**Kick-off: motorized goniometer cradle stage**

Our dealers' customers, mostly beamline and laser laboratories, tilt a crystal, mirror or sample while a beam is on it. The sample must turn about a point in free space, so that it never leaves the beam. We need a motorized one-axis goniometer cradle for them. Dealers will list it at about 3,500 euros, so our works cost must stay under 1,200. We expect to sell 200 a year.

**Motion**
- Tilt ±5° about an axis 124 mm above the platform's mounting face, where customers' sample holders put the sample.
- 7°/s.
- No play when the load reverses.

**Loads, platform level or tilted**
- 20 N payload.
- 15 N sideways in any direction, at the mounting face.
- 4 N m about either of the two axes that don't move.

**Beam**
- A 45 mm vertical beam passes when the platform is level.
- A 20 mm beam on the centre line passes at any tilt.

**Size**
- At any tilt no more than 205 mm long, 155 mm deep and 46 mm high.
- No more than 1.1 kg, because customers stack stages.

**What it must fit**
- Below: an optical table with M6 threads on a 25 mm grid, by two screws 75 mm apart.
- Above: holders with two M6 screws 75 mm apart.
- The two-phase stepper controllers that dealers already sell: 24 V, 1.2 A a phase, 200 steps a turn. They count 0.002° a full step and read two normally closed end-of-travel signals at 5 V.
- One cable for everything, on a male high-density 15-pin D-sub. No loose wires outside.

**Use**
- Indoors, in clean rooms and laboratories, without coolant or chips.
- Users must be able to turn the axis by hand with the power off.

Processes and suppliers are open.

---

**An axis in mid-air**

Nothing can stand at the axis, so the platform must ride on an arc below it. The drive's worst load is the 15 N side force at the mounting face: 15 × 0.124 = 1.9 N m. At 5° the payload adds 20 × 0.124 × sin 5° = 0.2 N m. I design for 2.1 N m.

A 200-step motor at 0.002° a step needs 360 / (200 × 0.002) = 900:1. At 7°/s the motor then runs at 1,050 rpm.

**Keeping it low and open**

A drive under the platform would be the shortest layout. But a 25 mm motor under a 37 mm body makes 62 mm, and the limit is 46. So the drive goes behind the body, which makes the stage 137 mm deep. The depth limit allows that, and the length limit lets the motor sit in line with its screw.

The beam sets the openings: 52 × 60 mm in the platform and 60 × 60 mm in the base. At 5° the lower edge of the platform's opening comes within 13.3 mm of the centre line, which leaves 26 mm for the beam.

**Balls on an arc**

The simple guide is a sliding dovetail. Under 300 N of preload on two faces, with friction of 0.15, it drags with 90 N at 140 mm radius, or 12.6 N m. That is more than this motor gives. I use two rows of twelve 3 mm balls between 90° grooves, 76.5 mm apart.

A twist of 4 N m about the vertical axis decides the preload. The end balls stand 23.4 mm from the middle, and the squares of all 24 distances add up to about 5,200 mm². The end ball loses 4,000 × 23.4 / 5,200 = 18 N. The drive's push, 15 N at 58 mm behind the middle of the rows, can take 4 N more. With 300 N a row each ball starts at 23 to 28 N. The weakest may keep only 1 N, and the payload's share is 20 / 24 = 0.8 N, which leaves 0.2 N, too little to be sure that none lifts.

A ball at 25 N presses each flank with 18 N. On aluminium that makes about 1,700 MPa, far above yield, so the rails are hardened 100Cr6. Three set screws push the front rail, 200 N in the middle and 50 N at each end. The rail is 8 mm thick to spread this over the row. Two cone-point screws then clamp it.

The preload also tries to tip the front wall off the base. Taken about the wall's lower edge, its three M3 screws share 300 × 16 / 6.5 = 740 N, about 250 N each.

**900:1 without a worm**

A worm on a toothed segment is the usual answer. An 8 mm worm of 1 mm lead has a lead angle of 2.3° and, with friction of 0.1, an efficiency of about 28 %. After 3 mN m of drag the motor has about 5 mN m left at speed: 0.005 × 900 × 0.28 = 1.3 N m, too little. The segment would also be a special part, which the cost aim argues against.

A bought 6 × 1 ball screw, pulling on a lever of 900 / 2π = 143.24 mm, gives the same ratio. At 90 % efficiency it yields 4 N m running and 0.013 × 900 × 0.9 = 10.5 N m holding, or 73 N at the nut.

**A push with no play**

The lever's end moves on an arc and rises 0.55 mm; the nut moves straight. A single roller in a fork needs clearance, or it skids, because the two sides turn it opposite ways. So a pin in the drive arm carries two rollers. The 8 mm one touches only a hardened anvil, the 7 mm one only a hardened plunger. A set screw backs the plunger solidly at 20 N.

At the peak one roller sees at most 93 N. On the outer roller, 4.4 mm from the arm, this bends the 3 mm pin to 93 × 4.4 / 2.65 = 154 MPa, easy for 42CrMo4.

The fork pulls 12 mm beside the screw, a moment of 73 × 12.2 = 0.9 N m. The nut's carrier rides on a bought miniature rail that bears 1.3 N m, so the screw isn't bent.

A matched pair of 4 × 9 × 4 angular contact bearings holds the screw both ways at the motor end. The far bearing floats. A bellows coupling joins the motor, whose rear shaft carries the hand knob.

**Three limits in half a degree**

The switches trip at 5.1°. The carrier meets the bearing blocks after 13.5 mm, at 5.4°, so neither motor nor knob can crush the rollers. Two hardened pins in the base stop the arm at 5.5° while the carrier isn't fitted.

**Making 200 a year**

At this volume moulds and dies don't pay. Body pieces are milled from 6061, with the rail seats and the thrust bearings' seat cut in the same set-up as the faces they must agree with. Caps, lids and cover are laser-cut from 5052 sheet; only the cover is bent. Among the pieces we make, steel is kept to rails, contact faces, pins and the drive line, and pockets lighten base and platform. The rails are milled soft, hardened and ground, so each ball groove has a relief at its root.

**Wires that stay inside**

No wire moves. The motor's leads leave through its flange and plug in behind a lid under the housing. The limit switches stand on a small board under the drive arm. Their lead lies in open channels through the base and a small duct, and enters the housing by a 6 mm port. The finished plug, 5 × 2.8 mm, measures 5.7 mm across its corners and passes. The D-sub is turned 15° so that its cable leads away from the body.

**Order of assembly and service**

The rear rail goes on the base first. With the base standing front up, the rear row, platform, front row and front wall follow, and the preload is set with the platform level. Then come drive arm, miniature rail and carrier. The bearing block and motor housing, joined on the bench, slide in from the rear. Screw, end block, coupling, motor and board follow, and the cover closes the back. Motor and board unplug behind lids in the underside, so the stage must come off the table for that.

**Check against the brief**

- *Axis and travel:* met, 124 mm and ±5°.
- *Speed:* to be tested; it rests on the motor's torque at 1,050 rpm.
- *Step:* met, 0.002°. The straight screw makes the count drift: at a counted 5° the platform stands at 5.006°. A table in the controller can correct it.
- *Play:* to be tested; guide, link, screw and nut are all preloaded.
- *Payload and side force:* 2.1 N m needed against 4 running, to be confirmed with the speed test.
- *4 N m on a fixed axis:* to be tested. By calculation the end ball loses up to 22 N of 23 to 28, so the margin is thin and hangs on an even spread of the preload. Before release the preload must be raised, and rails and wall screws recalculated for it.
- *Beam:* met, 52 mm level against 45, and 26 mm at any tilt against 20.
- *Size at 5°:* met, 184 × 137 × 41 mm of 205 × 155 × 46.
- *Mass:* met by estimate, 0.9 to 0.95 kg of 1.1.
- *Table and holder:* met, M6 at 75 mm. Each table screw is reached from above with the platform tilted away from it.
- *Controller, signals and cable:* met by layout; the motor plug's 2 A rating must be confirmed, and the pin-out compared with the dealers' controllers.
- *Turning by hand:* met, 0.4° a turn.
- *Works cost:* not costed; suppliers' prices must be added up against the 1,200 euros before release. The bought screw and straight guide, the flat laser-cut covers and the absence of moulds and dies serve it.

Weak spots still open: there is no brake, so with the power off only friction and the motor's detent hold the angle. The worst load turns the screw with 2.1 × 0.9 / 900 = 2.1 mN m against 3 of drag, which a test must confirm. There is no encoder, so lost steps go unseen; wall and platform have holes for one, and the dealers must say if they need it. At full speed the controller has 0.3° between switch and stop, so its ramp must brake at 7² / (2 × 0.3) = 82°/s² or more. The gap under the platform is open, which suits clean indoor air only. The holes for stacking two stages can't be reached once the platform is on, so that is done at the works.

design.py (build123d, millimetres) builds the pieces and their assembly, and ends with product, the parts list, where each made piece names the folder of its shop programs. Its other words: bodies: what moves as one, the first standing still; joins: how the copies of a body hold; joints: a tree, each at 0 in the pose drawn; loops: pins that close a linkage; couples: gears, screws, belts and cables; followers: pushed along until they touch; cables: drawn only; order: each copy with the way it comes from, and how far; show: about six seconds of the product at work; set: formed after fitting; along: threaded on before the wire is fixed; planet: wheels on a carrier; carries: the load of its use; yearly: how many are made in a year; spec: the ratings, loads, sizes and flows of such a product; aside: pushed off its place meanwhile; drives: what moves each axis; tools: tool points with their payload; unit: two parts of one bought reducer or screw. Part 1 of 3:

FILE: design.py
"""Motorized goniometer cradle: +-5 degrees about a virtual axis, driven by a stepper through a tangent ball screw."""

from math import cos, pi, radians, sin, sqrt, tan
from typing import NamedTuple

from build123d import *


LEFT, RIGHT, FRONT, REAR, DOWN, UP = (-1, 0, 0), (1, 0, 0), (0, -1, 0), (0, 1, 0), (0, 0, -1), (0, 0, 1)
SIDES = (-1, 1)
ON_BASE = (Align.CENTER, Align.CENTER, Align.MIN)
PITCH = {2: 0.4, 2.5: 0.45, 3: 0.5, 4: 0.7, 6: 1.0}
DRILL_POINT = 140
LEAD_IN = 0.3

# The axis
PIVOT = 161
TRAVEL = 5
OVERTRAVEL = 0.5
POSE = 5
RATIO, LEAD = 900, 1
LEVER = RATIO * LEAD / (2 * pi)
AXIS_Y, AXIS_Z = 124.5, 18

# Body
HALF, DEPTH, HEIGHT = 42.5, 106.5, 37
MIDDLE = 57.5
APERTURE, BASE_APERTURE, APERTURE_R = (52, 60), (60, 60), 15
BED_R, BELLY_R = 148, 146.5
FRONT_LIP_R, REAR_LIP_R = 131.5, 133
BELLY_POCKET, BELLY_POCKET_GRID, BELLY_POCKET_R, BELLY_POCKET_Z = (8, 14.5), (69, 20), 3.2, 33
CAP_T = 2
INNER = HALF - CAP_T

# Ball guides
TRACK_R = 140
FRONT_ROW, REAR_ROW, ROW_GAP = 17.5, 94, 1
BODY_FRONT, BODY_REAR = FRONT_ROW + ROW_GAP / 2, REAR_ROW - ROW_GAP / 2
RIB_FACE, REAR_FACE = FRONT_ROW - ROW_GAP / 2, REAR_ROW + ROW_GAP / 2
BALL_D, BALLS, BALL_PITCH = 3, 12, 1.75
RAIL_H, RAIL_T, RAIL_PLAY = 7, 4, 0.04
RAIL_HALF = INNER - 0.1
BALL_NIP = 0.02  # the preload, drawn deeper than the 0.003 by which ball and groove give
VEE_DEPTH = BALL_D / sqrt(2) - ROW_GAP / 2 - BALL_NIP
RELIEF_W, RELIEF_DEPTH = 1, 1.8
RAIL_SCREW_ANGLE, RAIL_SCREW_SEAT = 14, 2.2
CAGE_T, CAGE_H, CAGE_POCKET = 0.8, 6, 3.2
STAKE_W, STAKE_H, STAKE_IN, STAKE_TIP, STAKE_FOOT = 0.8, 0.3, 0.22, 0.15, 0.25  # four lugs close each pocket to 2.76 over its ball
# The guide is preloaded with the platform level: 200 N on the middle screw and 50 N on each outer one, for the rated 4 N m.
PRELOAD_ANGLE = 12
PRELOAD_GAP, PRELOAD_SCREW_L = 0.3, 8
FRONT_RAIL_T, FRONT_RAIL_END_PLAY = 8, 0.15  # so stiff that each ball bears 23 to 28 N at every tilt; the play is in degrees
RAIL_PIN_D, RAIL_PIN_L, RAIL_PIN_SEAT = 2, 12, 4
FRONT_GROOVE = RIB_FACE - FRONT_RAIL_T - PRELOAD_GAP
# Then two cone-point screws under the front caps, at 0.2 N m, wedge the rail's round ends down and clamp it on its groove's lower flank with 500 N.
CLAMP_Y, CLAMP_SCREW_L, CLAMP_CONTACT_R = 11.5, 4, 1
REAR_RAIL_R, REAR_RIB_R, REAR_RAIL_TOP = 133.5, 135, 33.3
FLANGE_HALF, FLANGE_Y, FLANGE_Z, FLANGE_R, ROOT_R = 29, 98.5, 21, 3.2, 0.5

# Base
BASE_DEPTH = 135.5
LEDGE_Z = 6
STEP_Y, SHOULDER_Y = 97.5, 105.5
SEAT_Z, FLOOR_Z = 17.5, 7
EAR_X, EAR_Z, CHEEK_Z = 35, 21.3, 23.3
PAD_X, PAD_Y, PAD_Z, PAD_R = 22.5, 111.3, 12, 2.6
TROUGH, TROUGH_Z, TROUGH_R = (55.6, 15), 6.2, 2.2
LIGHT_W, LIGHT_Z, LIGHT_R = 6.5, 2.5, 2.7  # lightening pockets under the front wall and the platform
LIGHT_POCKETS = [((-38, 38), 7), ((-27, -13.5), 23.25), ((3.5, 27), 23.25), ((-27, -3.5), 93.25), ((13.5, 27), 93.25)]
FOOT_HALF, FOOT_TOP = EAR_X - 0.15, EAR_Z + 0.3
# The cheeks square the rear rail by its ground back; a dowel in a slot puts its arc's centre in line with the front one.
REAR_BOLT_Y, REAR_DOWEL_X, REAR_DOWEL_SLOT = 101.8, 12, (3.6, 3.02)
BENCH_X, NOTCH_W, NOTCH_Z = 37.5, 10.5, 9.9
SISTER_X, SISTER_Y = 8, 35
LID_T, LID_RECESS, LID_PLAY = 1.5, 1.6, 0.15
SWITCH_LID, SWITCH_LID_R, SWITCH_LID_Y = (45, 20), 3, 107.5
BOARD_POCKET, WINDOW_W, WINDOW_Y, POCKET_R = (33, 18), 36, 106, 2.5

# Front wall, scale and caps
WALL_T, WALL_R, WALL_TOP, WALL_CHAMFER = 14, 132.2, 35, 1.2
RIB_H = 11
TICKS, TICK_LONG, TICK_SHORT, TICK_DEPTH, INDEX_LONG = range(-6, 7), 6, 3.8, 0.2, 2.8
CAP_H, CAP_Z, CAP_TONGUE, CAP_SCREW_Y = 12, 26.8, 9.6, 3
REAR_CAP_SCREW = (102.5, 28.5)
STRIP_H, STRIP_Z, STRIP_PITCH = 11, 27.3, 31.25
STRIP_Y = (BODY_FRONT + BODY_REAR) / 2
CAP_PLAY = 0.15

# Drive arm and limit switches
ARM_HALF, ARM_REAR = 42, 112
ARM_R, LUG_HALF, LUG_Z, LUG_REAR, LUG_FILLET = 136, 11, 15, 110.5, 3.5
LUG_Y = (DEPTH + LUG_REAR) / 2
LUG_TOP = 27
PIN_Z = PIVOT - LEVER
# Two rollers share the drive pin: the larger runs on the anvil only, the smaller on the plunger only, so neither skids and no clearance is left.
ROLLER, COUNTER_ROLLER, SHIM_T = (3, 8, 2.5), (3, 7, 2), 0.3  # MR83 and 618/3: bore, outside, width
COUNTER_AT = ROLLER[2] + SHIM_T
ROLLERS_W = COUNTER_AT + COUNTER_ROLLER[2]
PIN_COLLAR_D, PIN_COLLAR_L, CLIP_GROOVE, CLIP_T, PIN_END = 4.2, 0.6, 2.3, 0.6, 1.7
PRESS, PIN_PRESS = 0.02, 0.03
DOWEL_D = 3
DOWEL_SEAT = DOWEL_D - PRESS
# Each cam presses its lever by 1.15 at the end of the travel and by 1.7 at most; it slides under its screw to trip at 5.1 degrees.
CAM_BACK, CAM_LOBE, CAM_FOOT, CAM_END = 0.8, 2.4, 4.3, 10.1
CAM_T, CAM_R, CAM_RAMP, CAM_FILLET = 1.2, 151.2, 45, 1
CAM_SCREW_X, CAM_SLOT, CAM_SET = 8, 2.2, 0.7
STOP_ANGLE = TRAVEL + OVERTRAVEL
STOP_X = LUG_HALF * cos(radians(STOP_ANGLE)) + (PIVOT - LUG_Z) * sin(radians(STOP_ANGLE)) + DOWEL_D / 2
BOARD, BOARD_T, BOARD_Z = (32, 17), 0.8, 3.5
BOARD_TOP = BOARD_Z + BOARD_T
SWITCH, SWITCH_X, SWITCH_PINS, SWITCH_HOLE = (7.5, 2.5, 5), 11.75, 2.54, 0.8
LEVER_HINGE, LEVER_CROWN, CROWN_R, LEVER_PRESSED, LEVER_SWING = (-3.1, 4.9), (7.7, 2.2), 1, 8.5, 13
SOCKET_AT, BOARD_PLUG_W, BOARD_PLUG_PITCH = (-5, 112), 5, 1
DRIVER_HOLE, DRIVER_HOLE_X = 4, 2  # through the board, to each cam screw in turn

# Drive
HOUSING_END, HOUSING_FRONT, HOUSING_REAR = 89.5, 112, 137
HOUSING_Z, HOUSING_TOP = 0.5, 32.5
COVER_T, COVER_BEND, COVER_CORNER, COVER_PLAY = 1.5, 1.5, 3, 0.2
COVER_LEFT, COVER_RIGHT, COVER_FRONT = -39, 86, 113.5
BLOCK_X, BLOCK_FRONT, BLOCK_TOP, BLOCK_CHAMFER = 27.5, 117.5, HOUSING_TOP - COVER_T, 1.2
CHEEK_REAR = {-1: COVER_FRONT - 0.2, 1: BLOCK_FRONT - 0.2}
BEARING = (4, 9, 4)  # bore, outside, width
FIXED_X, FLOAT_X, RING_BORE = 32, -32.5, 7.2
PAIR_END = FIXED_X + 2 * BEARING[2]  # a matched pair: clamped solid, inner ring on inner and outer on outer, it has its 20 N of preload
RETAINER_D, RETAINER_T, RETAINER_GAP, SLIP = 11, 2, 0.4, 0.04  # its collar floats, so that it bears on the rings only
RETAINER_END, RETAINER_SEAT = HALF + RETAINER_GAP + RETAINER_T, RETAINER_T + 2 * RETAINER_GAP
RETAINER_SCREW_R, RETAINER_SCREW_L, SPACER_WAY = 4.45, 5, 5.4
COLLAR_D, SPACER_BORE, SPACER_L, SPACER_EDGE = 5, 4.1, 14.5, 0.1
# The lock nut takes 0.3 N m from a socket through the motor's bore, while a key in the screw's far end holds against it.
LOCK_X, LOCK_NUT_T, THREAD_SPARE, SCREW_KEY = PAIR_END + SPACER_L, 3.2, 1.5, 2
SCREW_D, SCREW_END, SHAFT_D, SHAFT_FLAT = 6, 71, 3, 1.2
NUT_D, NUT_FROM, NUT_TO, NUT_FLOAT = 12, -13, 1, 0.1
NUT_PIN_X, NUT_PIN_DEPTH = (NUT_FROM + NUT_TO) / 2, 0.8
COUPLING_D, COUPLING_X, COUPLING_L, COUPLING_HUB = 10, 65.5, 20, 5.5
# The carrier rides on a preloaded size 5 miniature rail (MGN5C), which bears 1.3 N m in yaw; the motor's full thrust on the fork gives 0.9.
GUIDE_Y, GUIDE_Z, GUIDE_H, GUIDE_PITCH, GUIDE_PLAY, GUIDE_SEAT_R = 127, 5.2, 6, 15, 0.1, 1.3
GUIDE_RAIL, GUIDE_BLOCK, GUIDE_BLOCK_X, GUIDE_BLOCK_HOLES, GUIDE_SHOULDER = (53, 5, 3.6), (16, 12, 4.5), 5.3, 8, 1.5
# Each way the carrier stops on a block at 5.4 degrees, before the lug meets its pin, so that the knob can't crush the rollers.
CARRIER_X, CARRIER_Y, CARRIER_Z = (-14, 14), (117, 134.8), (GUIDE_Z + GUIDE_H, 28)
SOLE_X, SOLE_Y, SOLE_T, SOLE_R = 3, 120.5, 2.6, 3.2
FORK_FRONT, FORK_H, FORK_GAP, FORK_FLOOR = 111, 8, 0.3, 117.9
ANVIL_Y, ANVIL_D, ANVIL_T, ANVIL_BORE, ANVIL_SHANK = 113.8, 5, 1.5, 3, 4
PLUNGER_Y, PLUNGER_D, PLUNGER_L, PLUNGER_SCREW_L = 115.2, 2.5, 5.5, 4  # its screw backs it solidly, set to 20 N on the rollers
ROLLER_R, COUNTER_R = ROLLER[1] / 2, COUNTER_ROLLER[1] / 2
FORK_SLOT = (-ROLLER_R - FORK_GAP, ROLLER_R + ANVIL_T)

# Connector block: the corners of its facets
PLUG_TURN, PLUG_FACE, PLUG_FACE_TOP = 15, 35.5, 16.5
NOSE_X, NOSE_Y, NOSE_Z, SCOOP_X = 43, 102.3, 23.5, 58.5
ARCH_X, ARCH_Y, ARCH_Z, ARCH_R = 52, 116.5, 22.8, 3
PLUG_ALONG = Vector(cos(radians(PLUG_TURN)), sin(radians(PLUG_TURN)))
FACE_LEFT = Vector(58.7, 91.1, PLUG_FACE_TOP)
FACE_RIGHT = FACE_LEFT + PLUG_ALONG * PLUG_FACE
RIDGE_FRONT, RIDGE_REAR = Vector(59.7, 104.2, HOUSING_TOP), Vector(59.7, HOUSING_FRONT, HOUSING_TOP)
MOTOR_CORNER = Vector(HOUSING_END, HOUSING_FRONT, HOUSING_TOP)
FLANK_FOOT, FLANK_PEAK = Vector(ARCH_X, NOSE_Y, PLUG_FACE_TOP), Vector(57.9, NOSE_Y, 30.5)
FLANK, BROW = (FACE_LEFT, FLANK_FOOT, FLANK_PEAK), (FACE_LEFT, FACE_RIGHT, RIDGE_FRONT)
RAMP, CHEEK = (FACE_RIGHT, RIDGE_REAR, RIDGE_FRONT), (FACE_RIGHT, RIDGE_REAR, MOTOR_CORNER)
PLUG_PLANE = Plane((FACE_LEFT + FACE_RIGHT) / 2 - Vector(0, 0, (PLUG_FACE_TOP - HOUSING_Z) / 2), PLUG_ALONG, PLUG_ALONG.cross(Vector(UP)))
PLUG_FLANGE, PLUG_FLANGE_T, PLUG_FLANGE_R, PLUG_POSTS = (30.8, 12.5), 0.8, 1.5, 25  # D-sub, shell size E
SOLDER_CUPS = [((k - 2) * 2.29 + (0.57 if row else -0.57), row * 1.98, -8) for row in (1, 0, -1) for k in range(5)]  # pins 1 to 15
PLUG_ROOM, PLUG_ROOM_DEPTH, PLUG_ROOM_R = (19.6, 11), 12, 3.2
TUNNEL, TUNNEL_AT, TUNNEL_DEPTH = (13, 6.6), (-2.6, -1.5), 28
CAVITY_X, CAVITY_Y, CAVITY_Z, CAVITY_R = (51, 86), (117, 132), 11.5, 4.5
RELIEF_X, RELIEF_Y = 81.5, 133.5  # clears the tips of the rear motor screws
WIRING_LID, WIRING_LID_R, WIRING_LID_AT, WIRING_EAR_R = (25, 12), 2, (67.7, AXIS_Y), 3.2
WIRING_ROOM, WIRING_ROOM_X, WIRING_ROOM_TOP = (19, 9.6), 69.4, 10  # its ceiling keeps all slack from the coupling
DUCT_X, DUCT_Y, DUCT_Z, DUCT_CHAMFER = 50, (102.6, 116.3), (5, 22), 1.5
TONGUE_Y, TONGUE_Z, TONGUE_R, BRIDGE_Y = (96, 116.3), (7.8, 16.4), 3, 106
TIE_Y, TIE_Z, TIE_SEAT = 109, 13.4, 86
# The limit lead is laid into open channels of base and duct; the housing's port and lead way pass the finished plugs.
CABLE_Y, CABLE_Z, CABLE_WAY, DUCT_WAY = 113.3, 11.8, 3.1, 3.6
PORT_D, PORT_AT, PORT_DEPTH = 6, (113, 9.8), 14
LEADS_Z, LEAD_WAY, LEAD_WAY_Y, LEAD_WAY_R, LEAD_WAY_DEPTH = 8, (8.2, 4.2), 125.7, 1.6, 13
SLEEVE_D, SLEEVE_BORE, SLEEVE_L, CORE_D = 3, 2, 8, 0.7
MOTOR_SOCKET, MOTOR_SOCKET_X, MOTOR_PLUG, MOTOR_PLUG_IN, MOTOR_PLUG_PITCH = (7.3, 6.4, 3.2), 66, (5, 5, 2.4), 4, 1

# Motor and knob
MOTOR_D, MOTOR_L, MOTOR_FLANGE, MOTOR_HOLES, MOTOR_CAP = 25, 31, 2.5, 21.5, 4
PILOT_D, PILOT_L, MOTOR_SHAFT, OUTLET_L = 14, 1.5, 9.5, 10.5
KNOB_D, KNOB_HUB_D, KNOB_L, KNOB_HUB_L, KNOB_GAP = 9, 8, 8, 3.6, 0.5
KNURLS, KNURL_DEPTH = 30, 0.2
HOLDING_TORQUE, RUNNING_TORQUE, SPINDLE_DRAG, EFFICIENCY = 0.013, 0.008, 0.003, 0.9  # N m; running at 1050 rpm


class Holes(NamedTuple):
    """A group of like holes. Depths count from the mouth; a thread or a reamed bore has its full size that far."""

    name: str
    at: list
    way: tuple
    d: float
    depth: float
    kind: str = "drill"
    through: bool = False
    counterbore: tuple = None
    countersink: float = 0

    @property
    def drill_d(self):
        return {"drill": self.d, "ream": round(self.d - 0.2, 1), "tap": self.d - PITCH.get(self.d, 0)}[self.kind]

    @property
    def drill_depth(self):
        return self.depth + (0 if self.through else {"drill": 0, "ream": 0.6, "tap": 1.6 * PITCH.get(self.d, 0)}[self.kind])

    def seats(self, out=0):
        """Where a screw or pin sits: on the counterbore's floor or the mouth, or so far outside it; z points out."""
        sunk = self.counterbore[1] if self.counterbore else 0
        return [Plane(Vector(p) + Vector(self.way) * (sunk - out), z_dir=-Vector(self.way)).location for p in self.at]


def on_arc(radius, angle, y):
    """The point at that radius under the pivot, so many degrees toward the motor."""
    return radius * sin(radians(angle)), y, PIVOT - radius * cos(radians(angle))


def moved(holes, x=None, y=None, z=None):
    """The same pattern on another face."""
    return [tuple(old if new is None else new for old, new in zip(p, (x, y, z))) for p in holes.at]


def reamed(name, at, way, d, depth, through=False):
    return Holes(name, at, way, d, depth, "ream", through, countersink=d + 2 * LEAD_IN)


def sunk_m2(at, thickness, way=DOWN):
    return Holes("countersunk M2 holes", at, way, 2.4, thickness, through=True, countersink=4.4)


def rail_threads(y, way):
    return Holes("rail threads", [on_arc(TRACK_R, s * RAIL_SCREW_ANGLE, y) for s in SIDES], way, 2, 3.9, "tap")


WALL_SCREWS = Holes("wall screws", [(-35, 0, 13.6), (0, 0, 10.2), (35, 0, 13.6)], REAR, 3.4, WALL_T, through=True, counterbore=(6, 6.5))
WALL_DOWELS = reamed("wall dowels", [(s * 20, WALL_T, 10.2) for s in SIDES], FRONT, DOWEL_D, 4.5)
PRELOAD_THREADS = Holes("preload threads", [on_arc(TRACK_R, k * PRELOAD_ANGLE, 0) for k in (-1, 0, 1)], REAR, 3, FRONT_GROOVE, "tap", True)
RAIL_PIN_HOLES = Holes("rail pin holes", rail_threads(FRONT_GROOVE, FRONT).at, FRONT, RAIL_PIN_D, RAIL_PIN_SEAT)
RAIL_END = Vector(on_arc(TRACK_R, RAIL_SCREW_ANGLE, CLAMP_Y))
CLAMP_POINT = RAIL_END + Vector(1, 0, 1).normalized() * (RAIL_H - RAIL_PLAY) / 2
CLAMP_THREADS = [Holes("rail clamp thread", [(s * INNER, CLAMP_Y, round(CLAMP_POINT.Z + CLAMP_CONTACT_R, 2))], (-s, 0, 0), 3, 7.5, "tap") for s in SIDES]
FRONT_CAP_THREADS = [Holes("cap thread", [(s * INNER, CAP_SCREW_Y, CAP_Z)], (-s, 0, 0), 2, 3.6, "tap") for s in SIDES]
WALL_HOLES = [
    WALL_SCREWS, WALL_DOWELS, PRELOAD_THREADS, *FRONT_CAP_THREADS, *CLAMP_THREADS, RAIL_PIN_HOLES,
    Holes("encoder pin holes", [(s * 30, 0, 28.5) for s in SIDES], REAR, 3, 5),
    Holes("encoder screw holes", [(s * 35, 0, 28.5) for s in SIDES], REAR, 2.5, 5, "tap"),
]

STRIP_THREADS = [Holes("strip threads", [(s * INNER, STRIP_Y + k * STRIP_PITCH, STRIP_Z) for k in (-1, 0, 1)], (-s, 0, 0), 2, 3.6, "tap") for s in SIDES]
ARM_SCREWS = Holes("arm screws", [(s * 12, ARM_REAR, 32.8) for s in SIDES], FRONT, 3.4, ARM_REAR - DEPTH, through=True, counterbore=(6, 3.2))
ARM_DOWELS = reamed("arm dowels", [(s * 22, ARM_REAR, 33.4) for s in SIDES], FRONT, DOWEL_D, ARM_REAR - DEPTH, True)
LOAD_HOLES = Holes("load holes", [(s * 28.5, MIDDLE + t * 25, PIVOT - BELLY_R) for s in SIDES for t in SIDES], UP, 4.5, HEIGHT - PIVOT + BELLY_R, through=True, counterbore=(8, 13))
PLATFORM_RAIL_THREADS = [rail_threads(BODY_FRONT + RAIL_T, REAR), rail_threads(BODY_REAR - RAIL_T, FRONT)]
PLATFORM_HOLES = [
    LOAD_HOLES, *STRIP_THREADS,
    Holes("M6 load threads", [(0, MIDDLE + s * 37.5, HEIGHT) for s in SIDES], DOWN, 6, 5, "tap"),
    reamed("load dowel holes", [(s * SISTER_X, MIDDLE + s * SISTER_Y, HEIGHT) for s in SIDES], DOWN, 4, 6),
    Holes("encoder scale thread", [(0, 0, 34)], REAR, 2.5, 5, "tap"),
    Holes("encoder scale pin holes", [(s * 25, 0, 34.5) for s in SIDES], REAR, 3, 5),
    Holes("arm threads", moved(ARM_SCREWS, y=DEPTH), FRONT, 3, 6.6, "tap"),
    reamed("arm dowels", moved(ARM_DOWELS, y=DEPTH), FRONT, DOWEL_SEAT, 5),
]

CAM_THREADS = Holes("cam threads", [(s * CAM_SCREW_X, LUG_Y, LUG_Z) for s in SIDES], UP, 2, 4.5, "tap")
ARM_HOLES = [ARM_SCREWS, ARM_DOWELS, CAM_THREADS, reamed("drive pin seat", [(0, LUG_REAR, PIN_Z)], FRONT, ROLLER[0], LUG_REAR - DEPTH, True)]

RAIL_SCREWS = Holes("rail screws", [(x, z - PIVOT + TRACK_R, 0) for x, _, z in rail_threads(0, REAR).at], DOWN, 2.4, RAIL_T, through=True, counterbore=(4.2, RAIL_SCREW_SEAT))
FRONT_RAIL_HOLES = Holes("pin holes", RAIL_SCREWS.at, DOWN, 2.4, FRONT_RAIL_T, through=True)
REAR_RAIL_SCREWS = Holes("rail screws", [(k * 24, REAR_BOLT_Y, FLANGE_Z) for k in (-1, 0, 1)], DOWN, 3.4, FLANGE_Z - SEAT_Z, through=True)
REAR_CAP_THREADS = [Holes("cap thread", [(s * INNER, *REAR_CAP_SCREW)], (-s, 0, 0), 2, 3.6, "tap") for s in SIDES]
REAR_RAIL_HOLES = [REAR_RAIL_SCREWS, *REAR_CAP_THREADS]

BLOCK_SCREWS = {s: Holes("block screws", [(s * x, y, 0) for x in (31, 38.5) for y in (120, 131)], UP, 3.4, FLOOR_Z, through=True, counterbore=(6, 3.5)) for s in SIDES}
BLOCK_DOWELS = {s: reamed("block dowels", [(s * x, 125.5, 0) for x in (30, 40)], UP, DOWEL_SEAT, FLOOR_Z, True) for s in SIDES}
STOP_SEATS = reamed("stop pin seats", [(s * STOP_X, LUG_Y, PAD_Z) for s in SIDES], DOWN, DOWEL_SEAT, 7)
BOARD_THREADS = Holes("board threads", [(s * 10, 102.5, BOARD_TOP) for s in SIDES], UP, 2, 4.8, "tap")
SWITCH_LID_THREADS = Holes("lid threads", [(s * 18.5, 100.7, LID_RECESS) for s in SIDES], UP, 2, 4.2, "tap")
DUCT_THREAD = Holes("duct thread", [(INNER, 99.4, 11.5)], LEFT, 2, 3.6, "tap")
REAR_DOWEL_SEAT = reamed("rear rail dowel", [(REAR_DOWEL_X, REAR_BOLT_Y, SEAT_Z)], DOWN, DOWEL_SEAT, 4.5)
GUIDE_RAIL_HOLES = Holes("rail holes", [((k - 1.5) * GUIDE_PITCH, 0, GUIDE_RAIL[2]) for k in range(4)], DOWN, 2.4, GUIDE_RAIL[2], through=True, counterbore=(3.6, 0.8))
BASE_HOLES = [
    *BLOCK_SCREWS.values(), *BLOCK_DOWELS.values(), STOP_SEATS, BOARD_THREADS, SWITCH_LID_THREADS, DUCT_THREAD, REAR_DOWEL_SEAT,
    Holes("bench holes", [(s * BENCH_X, MIDDLE, 0) for s in SIDES], UP, 6.4, NOTCH_Z, through=True),  # M6 on a 25 mm breadboard grid
    Holes("M4 mounting threads", [(s * BENCH_X, MIDDLE + t * 25, 0) for s in SIDES for t in SIDES], UP, 4, 8, "tap"),
    reamed("mounting dowel holes", [(0, MIDDLE + s * SISTER_Y, 0) for s in SIDES], UP, 4, 7),
    # Two stages are stacked at the works: these screws go in before the upper one's guides and platform.
    Holes("stacking holes", [(s * SISTER_X, MIDDLE + s * SISTER_Y, 13.9) for s in SIDES], DOWN, 4.8, 13.9, through=True, counterbore=(8.5, 8)),
    Holes("wall threads", moved(WALL_SCREWS, y=WALL_T), REAR, 3, 5.3, "tap"),
    reamed("wall dowels", moved(WALL_DOWELS), REAR, DOWEL_SEAT, 4),
    Holes("rear rail threads", moved(REAR_RAIL_SCREWS, z=SEAT_Z), DOWN, 3, 6, "tap"),
    Holes("tie screw thread", [(INNER, TIE_Y, TIE_Z)], LEFT, 3, INNER - EAR_X, "tap", True),
    Holes("guide rail threads", moved(GUIDE_RAIL_HOLES, y=GUIDE_Y, z=GUIDE_Z), DOWN, 2, 3.8, "tap"),
]

HOUSING_SCREWS = Holes("housing screws", [(BLOCK_X, 121, 27), (BLOCK_X, 132.2, AXIS_Z)], RIGHT, 2.9, HALF - BLOCK_X, through=True, counterbore=(5, 3.2))
BLOCK_HOLES = {
    s: [
        Holes("foot threads", moved(BLOCK_SCREWS[s], z=FLOOR_Z), UP, 3, 5.3, "tap"),
        reamed("foot dowels", moved(BLOCK_DOWELS[s], z=FLOOR_Z), UP, DOWEL_D, 3.6),
    ]
    for s in SIDES
}
BLOCK_HOLES[-1] += [
    reamed("floating bearing seat", [(-BLOCK_X, AXIS_Y, AXIS_Z)], LEFT, BEARING[1], 5.5),
    END_COVER_THREADS := Holes("cover threads", [(-34.75, BASE_DEPTH, z) for z in (13.5, 24)], FRONT, 2, 4.2, "tap"),
]
BLOCK_HOLES[1] += [HOUSING_SCREWS, Holes("screw passage", [(HALF, AXIS_Y, AXIS_Z)], LEFT, RING_BORE, HALF - BLOCK_X, through=True)]

MOTOR_THREADS = Holes("motor threads", [(HOUSING_END, AXIS_Y + s * MOTOR_HOLES / 2, AXIS_Z + t * MOTOR_HOLES / 2) for s in SIDES for t in SIDES], LEFT, 2, 4.4, "tap")
COVER_THREADS = Holes("cover threads", moved(END_COVER_THREADS, x=78), FRONT, 2, BASE_DEPTH - CAVITY_Y[1], "tap", True)
WIRING_LID_THREADS = Holes("lid threads", [(x, y, HOUSING_Z + LID_RECESS) for x, y in ((58.4, 129.2), (80.4, 120))], UP, 2, 4.2, "tap")
POST_THREADS = Holes("post threads", [tuple(PLUG_PLANE.from_local_coords((s * PLUG_POSTS / 2, 0, -PLUG_FLANGE_T))) for s in SIDES], tuple(-PLUG_PLANE.z_dir), 3, 6, "tap")
THRUST_WALL = CAVITY_X[0] - HALF - RETAINER_SEAT
RETAINER_THREADS = Holes("retainer threads", [(HALF + RETAINER_SEAT, AXIS_Y, AXIS_Z + s * RETAINER_SCREW_R) for s in SIDES], RIGHT, 2, THRUST_WALL, "tap", True)
HOUSING_HOLES = [
    MOTOR_THREADS, COVER_THREADS, WIRING_LID_THREADS, POST_THREADS,
    Holes("block threads", moved(HOUSING_SCREWS, x=HALF), RIGHT, 2.5, 5, "tap"),
    Holes("screw passage", [(HALF + RETAINER_SEAT, AXIS_Y, AXIS_Z)], RIGHT, SPACER_WAY, THRUST_WALL, through=True),
    Holes("tie screw head", [(92, TIE_Y, TIE_Z)], LEFT, 3.4, 24, counterbore=(5.8, 92 - TIE_SEAT)),
    Holes("tie screw way", [(ARCH_X, TIE_Y, TIE_Z)], RIGHT, 3.4, 18),
    Holes("port for the limit lead", [(ARCH_X, *PORT_AT)], RIGHT, PORT_D, PORT_DEPTH),
]
DUCT_HOLES = [
    sunk_m2(moved(DUCT_THREAD, x=HALF), CAP_T, LEFT),
    Holes("tie screw way", [(ARCH_X, TIE_Y, TIE_Z)], LEFT, 3.4, ARCH_X - INNER, through=True),
]
GUIDE_BLOCK_THREADS = Holes("block threads", [(0, s * GUIDE_BLOCK_HOLES / 2, GUIDE_H) for s in SIDES], DOWN, 2, 2, "tap")
SOLE_HOLES = Holes("sole holes", [(GUIDE_BLOCK_X, GUIDE_Y + y, CARRIER_Z[0] + SOLE_T) for _, y, _ in GUIDE_BLOCK_THREADS.at], DOWN, 2.2, SOLE_T, through=True)
NUT_SCREW_THREAD = Holes("nut screw thread", [(NUT_PIN_X, AXIS_Y, CARRIER_Z[1])], DOWN, 3, CARRIER_Z[1] - AXIS_Z - NUT_D / 2 + 0.2, "tap", True)
PLUNGER_THREAD = Holes("plunger screw thread", [(CARRIER_X[0], PLUNGER_Y, AXIS_Z)], RIGHT, 3, 6, "tap")
CARRIER_HOLES = [
    SOLE_HOLES, NUT_SCREW_THREAD, PLUNGER_THREAD,
    Holes("screw passage", [(CARRIER_X[0], AXIS_Y, AXIS_Z)], RIGHT, SCREW_D + 1, SOLE_X + SOLE_R - CARRIER_X[0], through=True),
    Holes("plunger bore", PLUNGER_THREAD.at, RIGHT, PLUNGER_D, FORK_SLOT[0] - CARRIER_X[0], "ream", True),
    Holes("anvil bore", [(CARRIER_X[1], ANVIL_Y, AXIS_Z)], LEFT, ANVIL_BORE, CARRIER_X[1] - FORK_SLOT[1], "ream", True),
]
KNOB_THREAD = Holes("set screw thread", [(-KNOB_HUB_D / 2, 0, KNOB_HUB_L / 2 + 0.1)], RIGHT, 2, KNOB_HUB_D / 2 - 1, "tap", True)
FRONT_CAP_HOLE = sunk_m2([(CAP_SCREW_Y, 0, CAP_T)], CAP_T)
REAR_CAP_HOLE = {s: sunk_m2([(s * (REAR_CAP_SCREW[0] - SHOULDER_Y), REAR_CAP_SCREW[1] - EAR_Z, CAP_T)], CAP_T) for s in SIDES}
STRIP_HOLES = sunk_m2([(k * STRIP_PITCH, 0, CAP_T) for k in (-1, 0, 1)], CAP_T)
SWITCH_LID_HOLES = sunk_m2([(x, SWITCH_LID_Y - y, LID_T) for x, y, _ in SWITCH_LID_THREADS.at], LID_T)
WIRING_LID_HOLES = sunk_m2([(x - WIRING_LID_AT[0], WIRING_LID_AT[1] - y, LID_T) for x, y, _ in WIRING_LID_THREADS.at], LID_T)
COVER_HOLES = sunk_m2(moved(END_COVER_THREADS, y=HOUSING_REAR) + moved(COVER_THREADS, y=HOUSING_REAR), COVER_T, FRONT)


# Features that the pieces share


def across(y):
    """A sketch plane across the pivot axis: x and z as in the product; extrusions run toward the front."""
    return Plane.XZ.offset(-y)


def block(x, y, z, mode=Mode.ADD):
    """A box between two values on each axis."""
    with Locations((min(x), min(y), min(z))):
        Box(*(abs(b - a) for a, b in (x, y, z)), align=Align.MIN, mode=mode)


def drum(radius, y0, y1, inner=0, mode=Mode.SUBTRACT):
    """A cylinder or ring about the pivot axis."""
    with BuildSketch(across(y1)) as section:
        with Locations((0, PIVOT)):
            Circle(radius)
            if inner:
                Circle(inner, mode=Mode.SUBTRACT)
    extrude(section.sketch, y1 - y0, mode=mode)


def turned(*outline):
    """A solid of revolution about z, from (radius, z) corners."""
    with BuildPart(mode=Mode.PRIVATE) as body:
        with BuildSketch(Plane.XZ):
            with BuildLine():
                Polyline(*outline, close=True)
            make_face()
        revolve(axis=Axis.Z)
    return body.part


def drill(*groups):
    """Cuts groups of holes, each with its counterbore, chamfer and drill point."""
    for h in groups:
        r, core, rim = h.d / 2, h.drill_d / 2, h.countersink / 2
        if h.counterbore:
            mouth = [(h.counterbore[0] / 2, 0), (h.counterbore[0] / 2, h.counterbore[1]), (r, h.counterbore[1])]
        else:
            mouth = [(rim, 0), (r, rim - r)] if rim else [(r, 0)]
        pilot = [(core, h.depth), (core, h.drill_depth)] if core < r else []
        floor = [(0, h.depth)] if h.through else [*pilot, (0, h.drill_depth + core / tan(radians(DRILL_POINT / 2)))]
        cutter = turned((0, 0), *mouth, (r, h.depth), *floor)
        with Locations(*(Plane(p, z_dir=h.way).location for p in h.at)):
            add(cutter, mode=Mode.SUBTRACT)


def seat(x, way, d, depth):
    """A flat-bottomed bore with a lead-in, on the screw's axis."""
    cutter = turned((0, 0), (d / 2 + LEAD_IN, 0), (d / 2, LEAD_IN), (d / 2, depth), (0, depth))
    with Locations(Plane((x, AXIS_Y, AXIS_Z), z_dir=way).location):
        add(cutter, mode=Mode.SUBTRACT)


def engrave(angle, r0, r1):
    """A V-shaped tick on the front face that points at the pivot."""
    start, end = Vector(on_arc(r0, angle, 0)), Vector(on_arc(r1, angle, 0))
    with BuildSketch(Plane(start, x_dir=REAR, z_dir=end - start)) as vee:
        RegularPolygon(TICK_DEPTH, 4)
    extrude(vee.sketch, (end - start).length, mode=Mode.SUBTRACT)


def raceway():
    """The ring that a 90 degree ball groove and its relief take out of the face z = 0."""
    neck, root = RELIEF_W / 2, RELIEF_W / 2 - VEE_DEPTH
    section = [(-VEE_DEPTH, 0), (VEE_DEPTH, 0), (neck, root), (neck, -RELIEF_DEPTH), (-neck, -RELIEF_DEPTH), (-neck, root)]
    return turned(*((TRACK_R + r, z) for r, z in section))


def track_point(angle, radius=TRACK_R):
    """A point of a ball track, from the track's lowest point."""
    return radius * sin(radians(angle)), TRACK_R - radius * cos(radians(angle))


def arc_slot(half_angle, width, radius=TRACK_R):
    """A round-ended band along a ball track."""
    with BuildSketch(mode=Mode.PRIVATE) as band:
        with BuildLine(mode=Mode.PRIVATE) as middle:
            ThreePointArc(*(track_point(k * half_angle, radius) for k in (-1, 0, 1)))
        SlotArc(middle.edge(), width)
    return band.sketch


def channel(x0, x1, width):
    """The limit lead's way, open to the rear."""
    with BuildSketch(Plane.YZ.offset(x0)) as outline:
        with Locations((BLOCK_FRONT, CABLE_Z)):
            SlotCenterToCenter(2 * (BLOCK_FRONT - CABLE_Y), width)
    extrude(outline.sketch, x1 - x0, mode=Mode.SUBTRACT)


def facet(a, b, c):
    """The plane through three corners, facing up."""
    normal = (b - a).cross(c - a)
    return Plane(a, z_dir=normal if normal.Z > 0 else -normal)


def rims(part, radius):
    """The round edges of that radius."""
    return part.edges().filter_by(GeomType.CIRCLE).filter_by(lambda e: abs(e.radius - radius) < 1e-4).sort_by(Axis.Z)


def edges_near(part, *points):
    return [part.edges().sort_by_distance(p)[0] for p in points]


def tick_length(degree):
    return TICK_SHORT if degree % TRAVEL else TICK_LONG


def wiring_lid_outline(play=0):
    with BuildSketch(mode=Mode.PRIVATE) as outline:
        RectangleRounded(WIRING_LID[0] + 2 * play, WIRING_LID[1] + 2 * play, WIRING_LID_R + play)
        with Locations(*(p[:2] for p in WIRING_LID_HOLES.at)):
            Circle(WIRING_EAR_R + play)
    return outline.sketch


def tongue(x, thickness, front, play=0, mode=Mode.ADD):
    """The rounded pad by which the duct enters the base, or bridges to the housing."""
    with BuildSketch(Plane.YZ.offset(x)) as outline:
        with Locations(((front + TONGUE_Y[1]) / 2, sum(TONGUE_Z) / 2)):
            RectangleRounded(TONGUE_Y[1] - front + 2 * play, TONGUE_Z[1] - TONGUE_Z[0] + 2 * play, TONGUE_R + play)
    extrude(outline.sketch, thickness, mode=mode)


SWITCH_LID_PLACE = Location((0, SWITCH_LID_Y, LID_RECESS), (180, 0, 0))
WIRING_LID_PLACE = Location((*WIRING_LID_AT, HOUSING_Z + LID_RECESS), (180, 0, 0))


# The frame


def make_base():
    with BuildPart() as base:
        block((-HALF, HALF), (WALL_T, STEP_Y), (0, EAR_Z))
        drum(BED_R, WALL_T, STEP_Y)
        block((-HALF, HALF), (0, WALL_T), (0, LEDGE_Z))
        block((-HALF, HALF), (STEP_Y, SHOULDER_Y), (0, SEAT_Z))
        block((-HALF, HALF), (SHOULDER_Y, BASE_DEPTH), (0, FLOOR_Z))
        for s in SIDES:
            block((s * EAR_X, s * HALF), (STEP_Y, SHOULDER_Y), (0, EAR_Z))
            block((s * EAR_X, s * HALF), (SHOULDER_Y, CHEEK_REAR[s]), (0, CHEEK_Z))
            block((s * PAD_X, s * EAR_X), (SHOULDER_Y, PAD_Y if s > 0 else CHEEK_REAR[s]), (0, PAD_Z))  # the wires pass behind the right pad
        fillet(edges_near(base, (EAR_X, PAD_Y, PAD_Z - 2)), PAD_R)
        block((-EAR_X, EAR_X), (SHOULDER_Y, SHOULDER_Y + PAD_R), (0, SEAT_Z))
        for half, floor in ((EAR_X, PAD_Z), (PAD_X, FLOOR_Z)):  # the channel in which the drive arm swings
            with BuildSketch(Plane.XY.offset(floor)):
                with Locations((0, SHOULDER_Y)):
                    RectangleRounded(2 * half, BLOCK_FRONT - SHOULDER_Y, PAD_R, align=(Align.CENTER, Align.MIN))
            extrude(amount=SEAT_Z - floor, mode=Mode.SUBTRACT)
        with BuildSketch():
            with Locations((0, MIDDLE)):
                RectangleRounded(*BASE_APERTURE, APERTURE_R)
        extrude(amount=EAR_Z, mode=Mode.SUBTRACT)
        with BuildSketch(Plane.XY.offset(NOTCH_Z)):
            with Locations(*((s * HALF, MIDDLE) for s in SIDES)):
                SlotCenterToCenter(2 * (HALF - BENCH_X), NOTCH_W)
        extrude(amount=EAR_Z, mode=Mode.SUBTRACT)
        with BuildSketch(Plane.XY.offset(LIGHT_Z)):
            for (left, right), y in LIGHT_POCKETS:
                with Locations(((left + right) / 2, y)):
                    RectangleRounded(right - left, LIGHT_W, LIGHT_R)
        extrude(amount=EAR_Z, mode=Mode.SUBTRACT)
        # The way of the guide block, and the groove whose rear flank lines up its rail
        with BuildSketch(Plane.XY.offset(TROUGH_Z)):
            with Locations((0, GUIDE_Y)):
                RectangleRounded(*TROUGH, TROUGH_R)
        extrude(amount=FLOOR_Z, mode=Mode.SUBTRACT)
        with BuildSketch(Plane.XY.offset(GUIDE_Z)):
            with Locations((0, GUIDE_Y - GUIDE_PLAY / 2)):
                RectangleRounded(TROUGH[0], GUIDE_RAIL[1] + GUIDE_PLAY, GUIDE_SEAT_R)
        extrude(amount=FLOOR_Z, mode=Mode.SUBTRACT)
        # Lid recess, board pocket, and the window in which the switches stand
        with BuildSketch():
            with Locations((0, SWITCH_LID_Y)):
                RectangleRounded(SWITCH_LID[0] + 2 * LID_PLAY, SWITCH_LID[1] + 2 * LID_PLAY, SWITCH_LID_R + LID_PLAY)
        extrude(amount=LID_RECESS, mode=Mode.SUBTRACT)
        with BuildSketch():
            with Locations((0, SWITCH_LID_Y)):
                RectangleRounded(*BOARD_POCKET, POCKET_R)
        extrude(amount=BOARD_TOP, mode=Mode.SUBTRACT)
        with BuildSketch():
            with Locations((0, WINDOW_Y)):
                RectangleRounded(WINDOW_W, SWITCH_LID_Y + BOARD_POCKET[1] / 2 - WINDOW_Y, POCKET_R, align=(Align.CENTER, Align.MIN))
        extrude(amount=FLOOR_Z, mode=Mode.SUBTRACT)
        tongue(INNER, CAP_T, TONGUE_Y[0], CAP_PLAY / 2, Mode.SUBTRACT)
        channel(EAR_X - PAD_R, HALF, CABLE_WAY)
        drill(*BASE_HOLES)
    return base.part


def make_front_wall():
    with BuildPart() as wall:
        drum(TRACK_R + RIB_H / 2, WALL_T, RIB_FACE, TRACK_R - RIB_H / 2, Mode.ADD)
        block((-INNER, INNER), (WALL_T, RIB_FACE), (LEDGE_Z, WALL_TOP), Mode.INTERSECT)
        block((-HALF, HALF), (0, WALL_T), (LEDGE_Z, WALL_TOP))
        chamfer(edges_near(wall, *((s * HALF, WALL_T / 2, WALL_TOP) for s in SIDES)), WALL_CHAMFER)
        drum(WALL_R, 0, WALL_T)
        groove = arc_slot(RAIL_SCREW_ANGLE + FRONT_RAIL_END_PLAY, RAIL_H, TRACK_R - RAIL_PLAY / 2)  # its lower flank is the rail's seat
        extrude(across(FRONT_GROOVE) * Pos(0, PIVOT - TRACK_R) * groove, RIB_FACE - FRONT_GROOVE, dir=REAR, mode=Mode.SUBTRACT)
        for s in SIDES:
            block((s * INNER, s * HALF), (0, WALL_T), (CAP_Z - CAP_H / 2, CAP_Z + CAP_H / 2), Mode.SUBTRACT)
        drill(*WALL_HOLES)
        for degree in TICKS:
            engrave(degree, WALL_R - 1, WALL_R + tick_length(degree))
    return wall.part


def make_arc_rail():
    with BuildPart() as rail:
        with BuildSketch():
            with Locations((0, TRACK_R)):
                Circle(TRACK_R + (RAIL_H - RAIL_PLAY) / 2)
                Circle(TRACK_R - (RAIL_H - RAIL_PLAY) / 2, mode=Mode.SUBTRACT)
            Rectangle(2 * RAIL_HALF, TRACK_R, mode=Mode.INTERSECT)
        extrude(amount=-RAIL_T)
        groove = raceway()
        with Locations((0, TRACK_R)):
            add(groove, mode=Mode.SUBTRACT)
        drill(RAIL_SCREWS)  # the heads stand in the groove: a full stroke each way centres the cage between them
    return rail.part


def make_front_rail():
    with BuildPart() as rail:
        extrude(arc_slot(RAIL_SCREW_ANGLE, RAIL_H - RAIL_PLAY), FRONT_RAIL_T, dir=DOWN)
        groove = raceway()
        with Locations((0, TRACK_R)):
            add(groove, mode=Mode.SUBTRACT)
        drill(FRONT_RAIL_HOLES)  # the wall's pins stand in the groove and keep the balls from creeping out
    return rail.part


def make_rear_rail():
    with BuildPart() as rail:
        block((-INNER, INNER), (REAR_FACE, SHOULDER_Y), (FOOT_TOP, REAR_RAIL_TOP))
        block((-FOOT_HALF, FOOT_HALF), (REAR_FACE, SHOULDER_Y), (SEAT_Z, REAR_RAIL_TOP))
        drum(REAR_RAIL_R, REAR_FACE, SHOULDER_Y)
        drum(REAR_RIB_R, REAR_FACE, STEP_Y)
        with BuildSketch(Plane.XY.offset(FLANGE_Z)):
            with Locations((0, SHOULDER_Y)):
                RectangleRounded(2 * FLANGE_HALF, 2 * (SHOULDER_Y - FLANGE_Y), FLANGE_R)
        extrude(amount=REAR_RAIL_TOP - FLANGE_Z, mode=Mode.SUBTRACT)
        fillet(edges_near(rail, (0, FLANGE_Y, FLANGE_Z), *((s * FOOT_HALF, FLANGE_Y, FOOT_TOP) for s in SIDES)), ROOT_R)
        groove = raceway()
        with Locations(Location((0, REAR_FACE, PIVOT), (90, 0, 0))):
            add(groove, mode=Mode.SUBTRACT)
        with BuildSketch(Plane.XY.offset(SEAT_Z)):
            with Locations((REAR_DOWEL_X, REAR_BOLT_Y)):
                SlotOverall(*REAR_DOWEL_SLOT, rotation=90)
        extrude(amount=FLANGE_Z - SEAT_Z, mode=Mode.SUBTRACT)
        drill(*REAR_RAIL_HOLES)
    return rail.part


def along_row(count):
    """Places a ball pitch apart on a track, each turned along it."""
    angles = [(k - (count - 1) / 2) * BALL_PITCH for k in range(count)]
    return [Location((*track_point(angle), 0), (0, 0, angle)) for angle in angles]


def cage_blank():
    with BuildPart() as blank:
        with BuildSketch():
            add(arc_slot((BALLS - 1) / 2 * BALL_PITCH, CAGE_H))
            with Locations(*along_row(BALLS)):
                Circle(CAGE_POCKET / 2, mode=Mode.SUBTRACT)
        extrude(amount=CAGE_T, dir=UP)
    return blank.part


def make_cage():
    """On both faces a chisel splits each web and raises lugs over the balls; the lugs run in the rails' grooves."""
    rim, face = CAGE_POCKET / 2, CAGE_T / 2
    lug = [(rim, face), (rim + STAKE_FOOT, face), (rim - STAKE_IN + STAKE_TIP, face + STAKE_H), (rim - STAKE_IN, face + STAKE_H)]
    dent = [(-STAKE_FOOT, face), (0, face - STAKE_H), (STAKE_FOOT, face)]
    blank = cage_blank()
    with BuildPart() as cage:
        add(blank)
        for corners, count, turns, mode in ((lug, BALLS, (0, 180), Mode.ADD), (dent, BALLS + 1, (0,), Mode.SUBTRACT)):
            places = [Pos(0, 0, face) * p * Rot(90 * s, turn, 0) for p in along_row(count) for s in SIDES for turn in turns]
            with BuildSketch(*map(Plane, places)):
                Polygon(*corners, align=None)
            extrude(amount=STAKE_W / 2, both=True, mode=mode)
    return cage.part


def make_front_cap():
    with BuildPart() as cap:
        with BuildSketch():
            Rectangle(WALL_T, CAP_H - 2 * CAP_PLAY, align=(Align.MIN, Align.CENTER))
            Rectangle(RIB_FACE - 2 * CAP_PLAY, CAP_TONGUE, align=(Align.MIN, Align.CENTER))
        extrude(amount=CAP_T)
        drill(FRONT_CAP_HOLE)
    return cap.part


def make_rear_cap_right():
    with BuildPart() as cap:
        block((REAR_FACE + 2 * CAP_PLAY - SHOULDER_Y, -CAP_PLAY), (CAP_PLAY, REAR_RAIL_TOP - EAR_Z), (0, CAP_T))
        drill(REAR_CAP_HOLE[1])
    return cap.part


def make_rear_cap_left():
    right = make_rear_cap_right()
    with BuildPart() as cap:
        mirror(right, about=Plane.YZ)
    return cap.part


# The cradle


def make_platform():
    with BuildPart() as platform:
        block((-HALF, HALF), (0, DEPTH), (0, HEIGHT))
        drum(BELLY_R, 0, DEPTH, mode=Mode.INTERSECT)
        drum(PIVOT, 0, BODY_FRONT, FRONT_LIP_R)
        drum(PIVOT, BODY_REAR, DEPTH, REAR_LIP_R)
        for y in (BODY_FRONT, BODY_REAR - RAIL_T):
            drum(TRACK_R + RAIL_H / 2, y, y + RAIL_T, TRACK_R - RAIL_H / 2)
        for s in SIDES:
            block((s * INNER, s * HALF), (BODY_FRONT, BODY_REAR), (STRIP_Z - STRIP_H / 2, STRIP_Z + STRIP_H / 2), Mode.SUBTRACT)
        with BuildSketch():
            with Locations((0, MIDDLE)):
                RectangleRounded(*APERTURE, APERTURE_R)
        extrude(amount=HEIGHT, mode=Mode.SUBTRACT)
        with BuildSketch():
            with Locations((0, STRIP_Y)), GridLocations(*BELLY_POCKET_GRID, 2, 2):
                RectangleRounded(*BELLY_POCKET, BELLY_POCKET_R)
        extrude(amount=BELLY_POCKET_Z, mode=Mode.SUBTRACT)
        drill(*PLATFORM_HOLES, *PLATFORM_RAIL_THREADS)
        engrave(0, FRONT_LIP_R - INDEX_LONG, FRONT_LIP_R + 1)
    return platform.part


def make_side_strip():
    with BuildPart() as strip:
        Box(BODY_REAR - BODY_FRONT - 2 * CAP_PLAY, STRIP_H - 2 * CAP_PLAY, CAP_T, align=ON_BASE)
        drill(STRIP_HOLES)
    return strip.part


def make_drive_arm():
    flare = (HEIGHT - LUG_Z) * tan(radians(STOP_ANGLE))  # the lug's flanks meet the stop pins squarely
    with BuildPart() as arm:
        with BuildSketch(across(ARM_REAR)) as outline:
            with Locations((0, PIVOT)):
                Circle(ARM_R)
            Rectangle(2 * ARM_HALF, 2 * HEIGHT, mode=Mode.INTERSECT)
            Polygon((-LUG_HALF, LUG_Z), (LUG_HALF, LUG_Z), (LUG_HALF + flare, HEIGHT), (-LUG_HALF - flare, HEIGHT), align=None)
            fillet(outline.vertices().filter_by_position(Axis.Y, LUG_Z + 1, LUG_TOP), LUG_FILLET)
        extrude(amount=ARM_REAR - DEPTH)
        block((-HALF, HALF), (LUG_REAR, ARM_REAR), (LUG_Z, LUG_TOP), Mode.SUBTRACT)
        drill(*ARM_HOLES)
    return arm.part

def make_drive_pin():
    with BuildPart() as pin:
        Cylinder((ROLLER[0] + PIN_PRESS) / 2, LUG_REAR - DEPTH - 0.2, rotation=(180, 0, 0), align=ON_BASE)
        Cylinder(PIN_COLLAR_D / 2, PIN_COLLAR_L, align=ON_BASE)
        Cylinder(ROLLER[0] / 2, PIN_COLLAR_L + ROLLERS_W + PIN_END, align=ON_BASE)
        ends = pin.edges().filter_by(GeomType.CIRCLE).sort_by(Axis.Z)
        chamfer([ends[0], ends[-1]], LEAD_IN)
        with BuildSketch(Plane.XY.offset(PIN_COLLAR_L + ROLLERS_W)):  # groove for a DIN 6799 clip
            Circle(ROLLER[0])
            Circle(CLIP_GROOVE / 2, mode=Mode.SUBTRACT)
        extrude(amount=CLIP_T + 0.05, mode=Mode.SUBTRACT)
    return pin.part


def make_switch_cam():
    wing, tip = LUG_Z - CAM_T, PIVOT - CAM_R
    ramp_top = tip + (CAM_FOOT - CAM_LOBE) * tan(radians(CAM_RAMP))
    with BuildPart() as cam:
        with BuildSketch(across(0)) as outline:
            Polygon((CAM_BACK, tip), (CAM_LOBE, tip), (CAM_FOOT, ramp_top), (CAM_FOOT, wing), (CAM_END, wing), (CAM_END, LUG_Z), (CAM_BACK, LUG_Z), align=None)
            fillet(outline.vertices().sort_by_distance((CAM_FOOT, wing))[0], CAM_FILLET)
        extrude(amount=LUG_REAR - LUG_Y, both=True)
        with BuildSketch(Plane.XY.offset(wing)):
            with Locations((CAM_END, 0)):
                SlotCenterToCenter(2 * (CAM_END - CAM_SCREW_X + CAM_SET), CAM_SLOT)
        extrude(amount=CAM_T, mode=Mode.SUBTRACT)
    return cam.part


# The drive


def make_bearing_block():
    with BuildPart() as bearing_block:
        block((BLOCK_X, HALF), (BLOCK_FRONT, BASE_DEPTH), (FLOOR_Z, BLOCK_TOP))
        chamfer(bearing_block.edges().filter_by(Axis.X).group_by(Axis.Z)[-1].sort_by(Axis.Y)[-1], BLOCK_CHAMFER)
        seat(HALF, LEFT, BEARING[1], HALF - FIXED_X)  # H7, for the matched pair
        drill(*BLOCK_HOLES[1])
    return bearing_block.part


def make_end_block():
    with BuildPart() as end_block:
        block((-HALF, -BLOCK_X), (BLOCK_FRONT, BASE_DEPTH), (FLOOR_Z, BLOCK_TOP))
        chamfer(end_block.edges().filter_by(Axis.X).group_by(Axis.Z)[-1].sort_by(Axis.Y)[-1], BLOCK_CHAMFER)
        block((-HALF, COVER_LEFT), (COVER_FRONT, HOUSING_REAR), (FLOOR_Z, HOUSING_TOP))
        fillet(end_block.edges().filter_by(Axis.X).group_by(Axis.Z)[-1].sort_by(Axis.Y)[-1], COVER_BEND + COVER_T)
        drill(*BLOCK_HOLES[-1])
    return end_block.part


def make_motor_housing():
    def plan(*corners):
        return [(c.X, c.Y) for c in corners]

    height = HOUSING_TOP - HOUSING_Z
    with BuildPart() as housing:
        # The faceted connector block
        with BuildSketch(Plane.XY.offset(HOUSING_Z)):
            Polygon(*plan(FLANK_FOOT, FACE_LEFT, FACE_RIGHT, RIDGE_REAR), align=None)
        extrude(amount=height)
        split(bisect_by=facet(*FLANK), keep=Keep.BOTTOM)
        block((NOSE_X, RIDGE_REAR.X), (NOSE_Y, HOUSING_FRONT), (HOUSING_Z, HOUSING_TOP))
        split(bisect_by=facet(*BROW), keep=Keep.BOTTOM)
        split(bisect_by=facet(*RAMP), keep=Keep.BOTTOM)
        with BuildPart():
            with BuildSketch(Plane.XY.offset(HOUSING_Z)):
                Polygon(*plan(*CHEEK), align=None)
            extrude(amount=height)
            split(bisect_by=facet(*CHEEK), keep=Keep.BOTTOM)
        # The box round the coupling, and the motor's wall
        block((NOSE_X, COVER_RIGHT), (HOUSING_FRONT, ARCH_Y), (HOUSING_Z, HOUSING_TOP))
        with BuildPart() as box:
            block((HALF, COVER_RIGHT), (ARCH_Y, BASE_DEPTH), (HOUSING_Z, BLOCK_TOP))
            chamfer(box.edges().filter_by(Axis.X).group_by(Axis.Z)[-1].sort_by(Axis.Y)[-1], BLOCK_CHAMFER)
        with BuildPart() as wall:
            block((COVER_RIGHT, HOUSING_END), (HOUSING_FRONT, HOUSING_REAR), (HOUSING_Z, HOUSING_TOP))
            fillet(wall.edges().filter_by(Axis.X).group_by(Axis.Z)[-1].sort_by(Axis.Y)[-1], COVER_BEND + COVER_T)
        with BuildSketch(Plane.XY.offset(BLOCK_TOP)):
            with Locations((COVER_RIGHT, COVER_FRONT)):
                RectangleRounded(COVER_RIGHT, MOTOR_D, COVER_CORNER, align=(Align.MAX, Align.MIN))
        extrude(amount=COVER_T, mode=Mode.SUBTRACT)
        block((RELIEF_X, COVER_RIGHT), (RELIEF_Y, BASE_DEPTH), (HOUSING_Z, BLOCK_TOP), Mode.SUBTRACT)
        # The scoop under the platform's swing, and the arch over the duct
        with BuildSketch(across(COVER_FRONT)):
            Polygon((NOSE_X, NOSE_Z), (SCOOP_X, HOUSING_TOP), (NOSE_X, HOUSING_TOP), align=None)
        extrude(amount=COVER_FRONT - NOSE_Y, mode=Mode.SUBTRACT)
        with BuildSketch(across(ARCH_Y)):
            with Locations((ARCH_X, ARCH_Z)):
                RectangleRounded(ARCH_X, 2 * ARCH_Z, ARCH_R, align=Align.MAX)
        extrude(amount=ARCH_Y - NOSE_Y, mode=Mode.SUBTRACT)
        # Rooms for the coupling and the wiring
        with BuildSketch(Plane.XY.offset(CAVITY_Z)):
            with Locations((CAVITY_X[0], CAVITY_Y[0])):
                RectangleRounded(CAVITY_X[1] - CAVITY_X[0], CAVITY_Y[1] - CAVITY_Y[0], CAVITY_R, align=Align.MIN)
        extrude(amount=height, mode=Mode.SUBTRACT)
        extrude(WIRING_LID_PLACE * wiring_lid_outline(LID_PLAY), LID_RECESS, dir=DOWN, mode=Mode.SUBTRACT)
        with BuildSketch():
            with Locations((WIRING_ROOM_X, AXIS_Y)):
                RectangleRounded(*WIRING_ROOM, POCKET_R)
        extrude(amount=WIRING_ROOM_TOP, mode=Mode.SUBTRACT)
        with BuildSketch(Plane.YZ.offset(HOUSING_END)):
            with Locations((LEAD_WAY_Y, LEADS_Z)):
                RectangleRounded(*LEAD_WAY, LEAD_WAY_R)
        extrude(amount=-LEAD_WAY_DEPTH, mode=Mode.SUBTRACT)
        # Seat of the D-sub plug, shell size E
        with BuildSketch(PLUG_PLANE):
            RectangleRounded(PLUG_FLANGE[0] + 2 * LID_PLAY, PLUG_FLANGE[1] + 2 * LID_PLAY, PLUG_FLANGE_R + LID_PLAY)
        extrude(amount=-PLUG_FLANGE_T, mode=Mode.SUBTRACT)
        with BuildSketch(PLUG_PLANE):
            RectangleRounded(*PLUG_ROOM, PLUG_ROOM_R)
        extrude(amount=-PLUG_ROOM_DEPTH, mode=Mode.SUBTRACT)
        with BuildSketch(PLUG_PLANE):
            with Locations(TUNNEL_AT):
                RectangleRounded(*TUNNEL, PLUG_ROOM_R)
        extrude(amount=-TUNNEL_DEPTH, mode=Mode.SUBTRACT)
        seat(HALF, RIGHT, RETAINER_D, RETAINER_SEAT)
        seat(HOUSING_END, LEFT, PILOT_D, HOUSING_END - CAVITY_X[1] + CAVITY_R)
        drill(*HOUSING_HOLES, RETAINER_THREADS)
    return housing.part


def make_cable_duct():
    with BuildPart() as duct:
        block((HALF, DUCT_X), DUCT_Y, DUCT_Z)
        chamfer(duct.edges().filter_by(Axis.Y).group_by(Axis.X)[-1], DUCT_CHAMFER)
        tongue(INNER, CAP_T, TONGUE_Y[0])
        tongue(DUCT_X, ARCH_X - DUCT_X, BRIDGE_Y)
        channel(INNER, ARCH_X, DUCT_WAY)
        drill(*DUCT_HOLES)
    return duct.part


def make_cover():
    left, right, front = COVER_LEFT + COVER_PLAY, COVER_RIGHT - COVER_PLAY, COVER_FRONT + COVER_PLAY
    with BuildPart() as cover:
        with BuildSketch(Plane.YZ.offset(left)) as section:
            Polygon((front, BLOCK_TOP), (BASE_DEPTH, BLOCK_TOP), (BASE_DEPTH, HOUSING_Z), (HOUSING_REAR, HOUSING_Z), (HOUSING_REAR, HOUSING_TOP), (front, HOUSING_TOP), align=None)
            fillet(section.vertices().sort_by_distance((BASE_DEPTH, BLOCK_TOP))[0], COVER_BEND)
            fillet(section.vertices().sort_by_distance((HOUSING_REAR, HOUSING_TOP))[0], COVER_BEND + COVER_T)
        extrude(amount=right - left)
        fillet(cover.edges().filter_by(Axis.Z).group_by(Axis.Y)[0], COVER_CORNER)
        drill(COVER_HOLES)
    return cover.part


def make_switch_lid():
    with BuildPart() as lid:
        with BuildSketch():
            RectangleRounded(*SWITCH_LID, SWITCH_LID_R)
        extrude(amount=LID_T)
        drill(SWITCH_LID_HOLES)
    return lid.part


def make_wiring_lid():
    with BuildPart() as lid:
        extrude(wiring_lid_outline(), LID_T)
        drill(WIRING_LID_HOLES)
    return lid.part
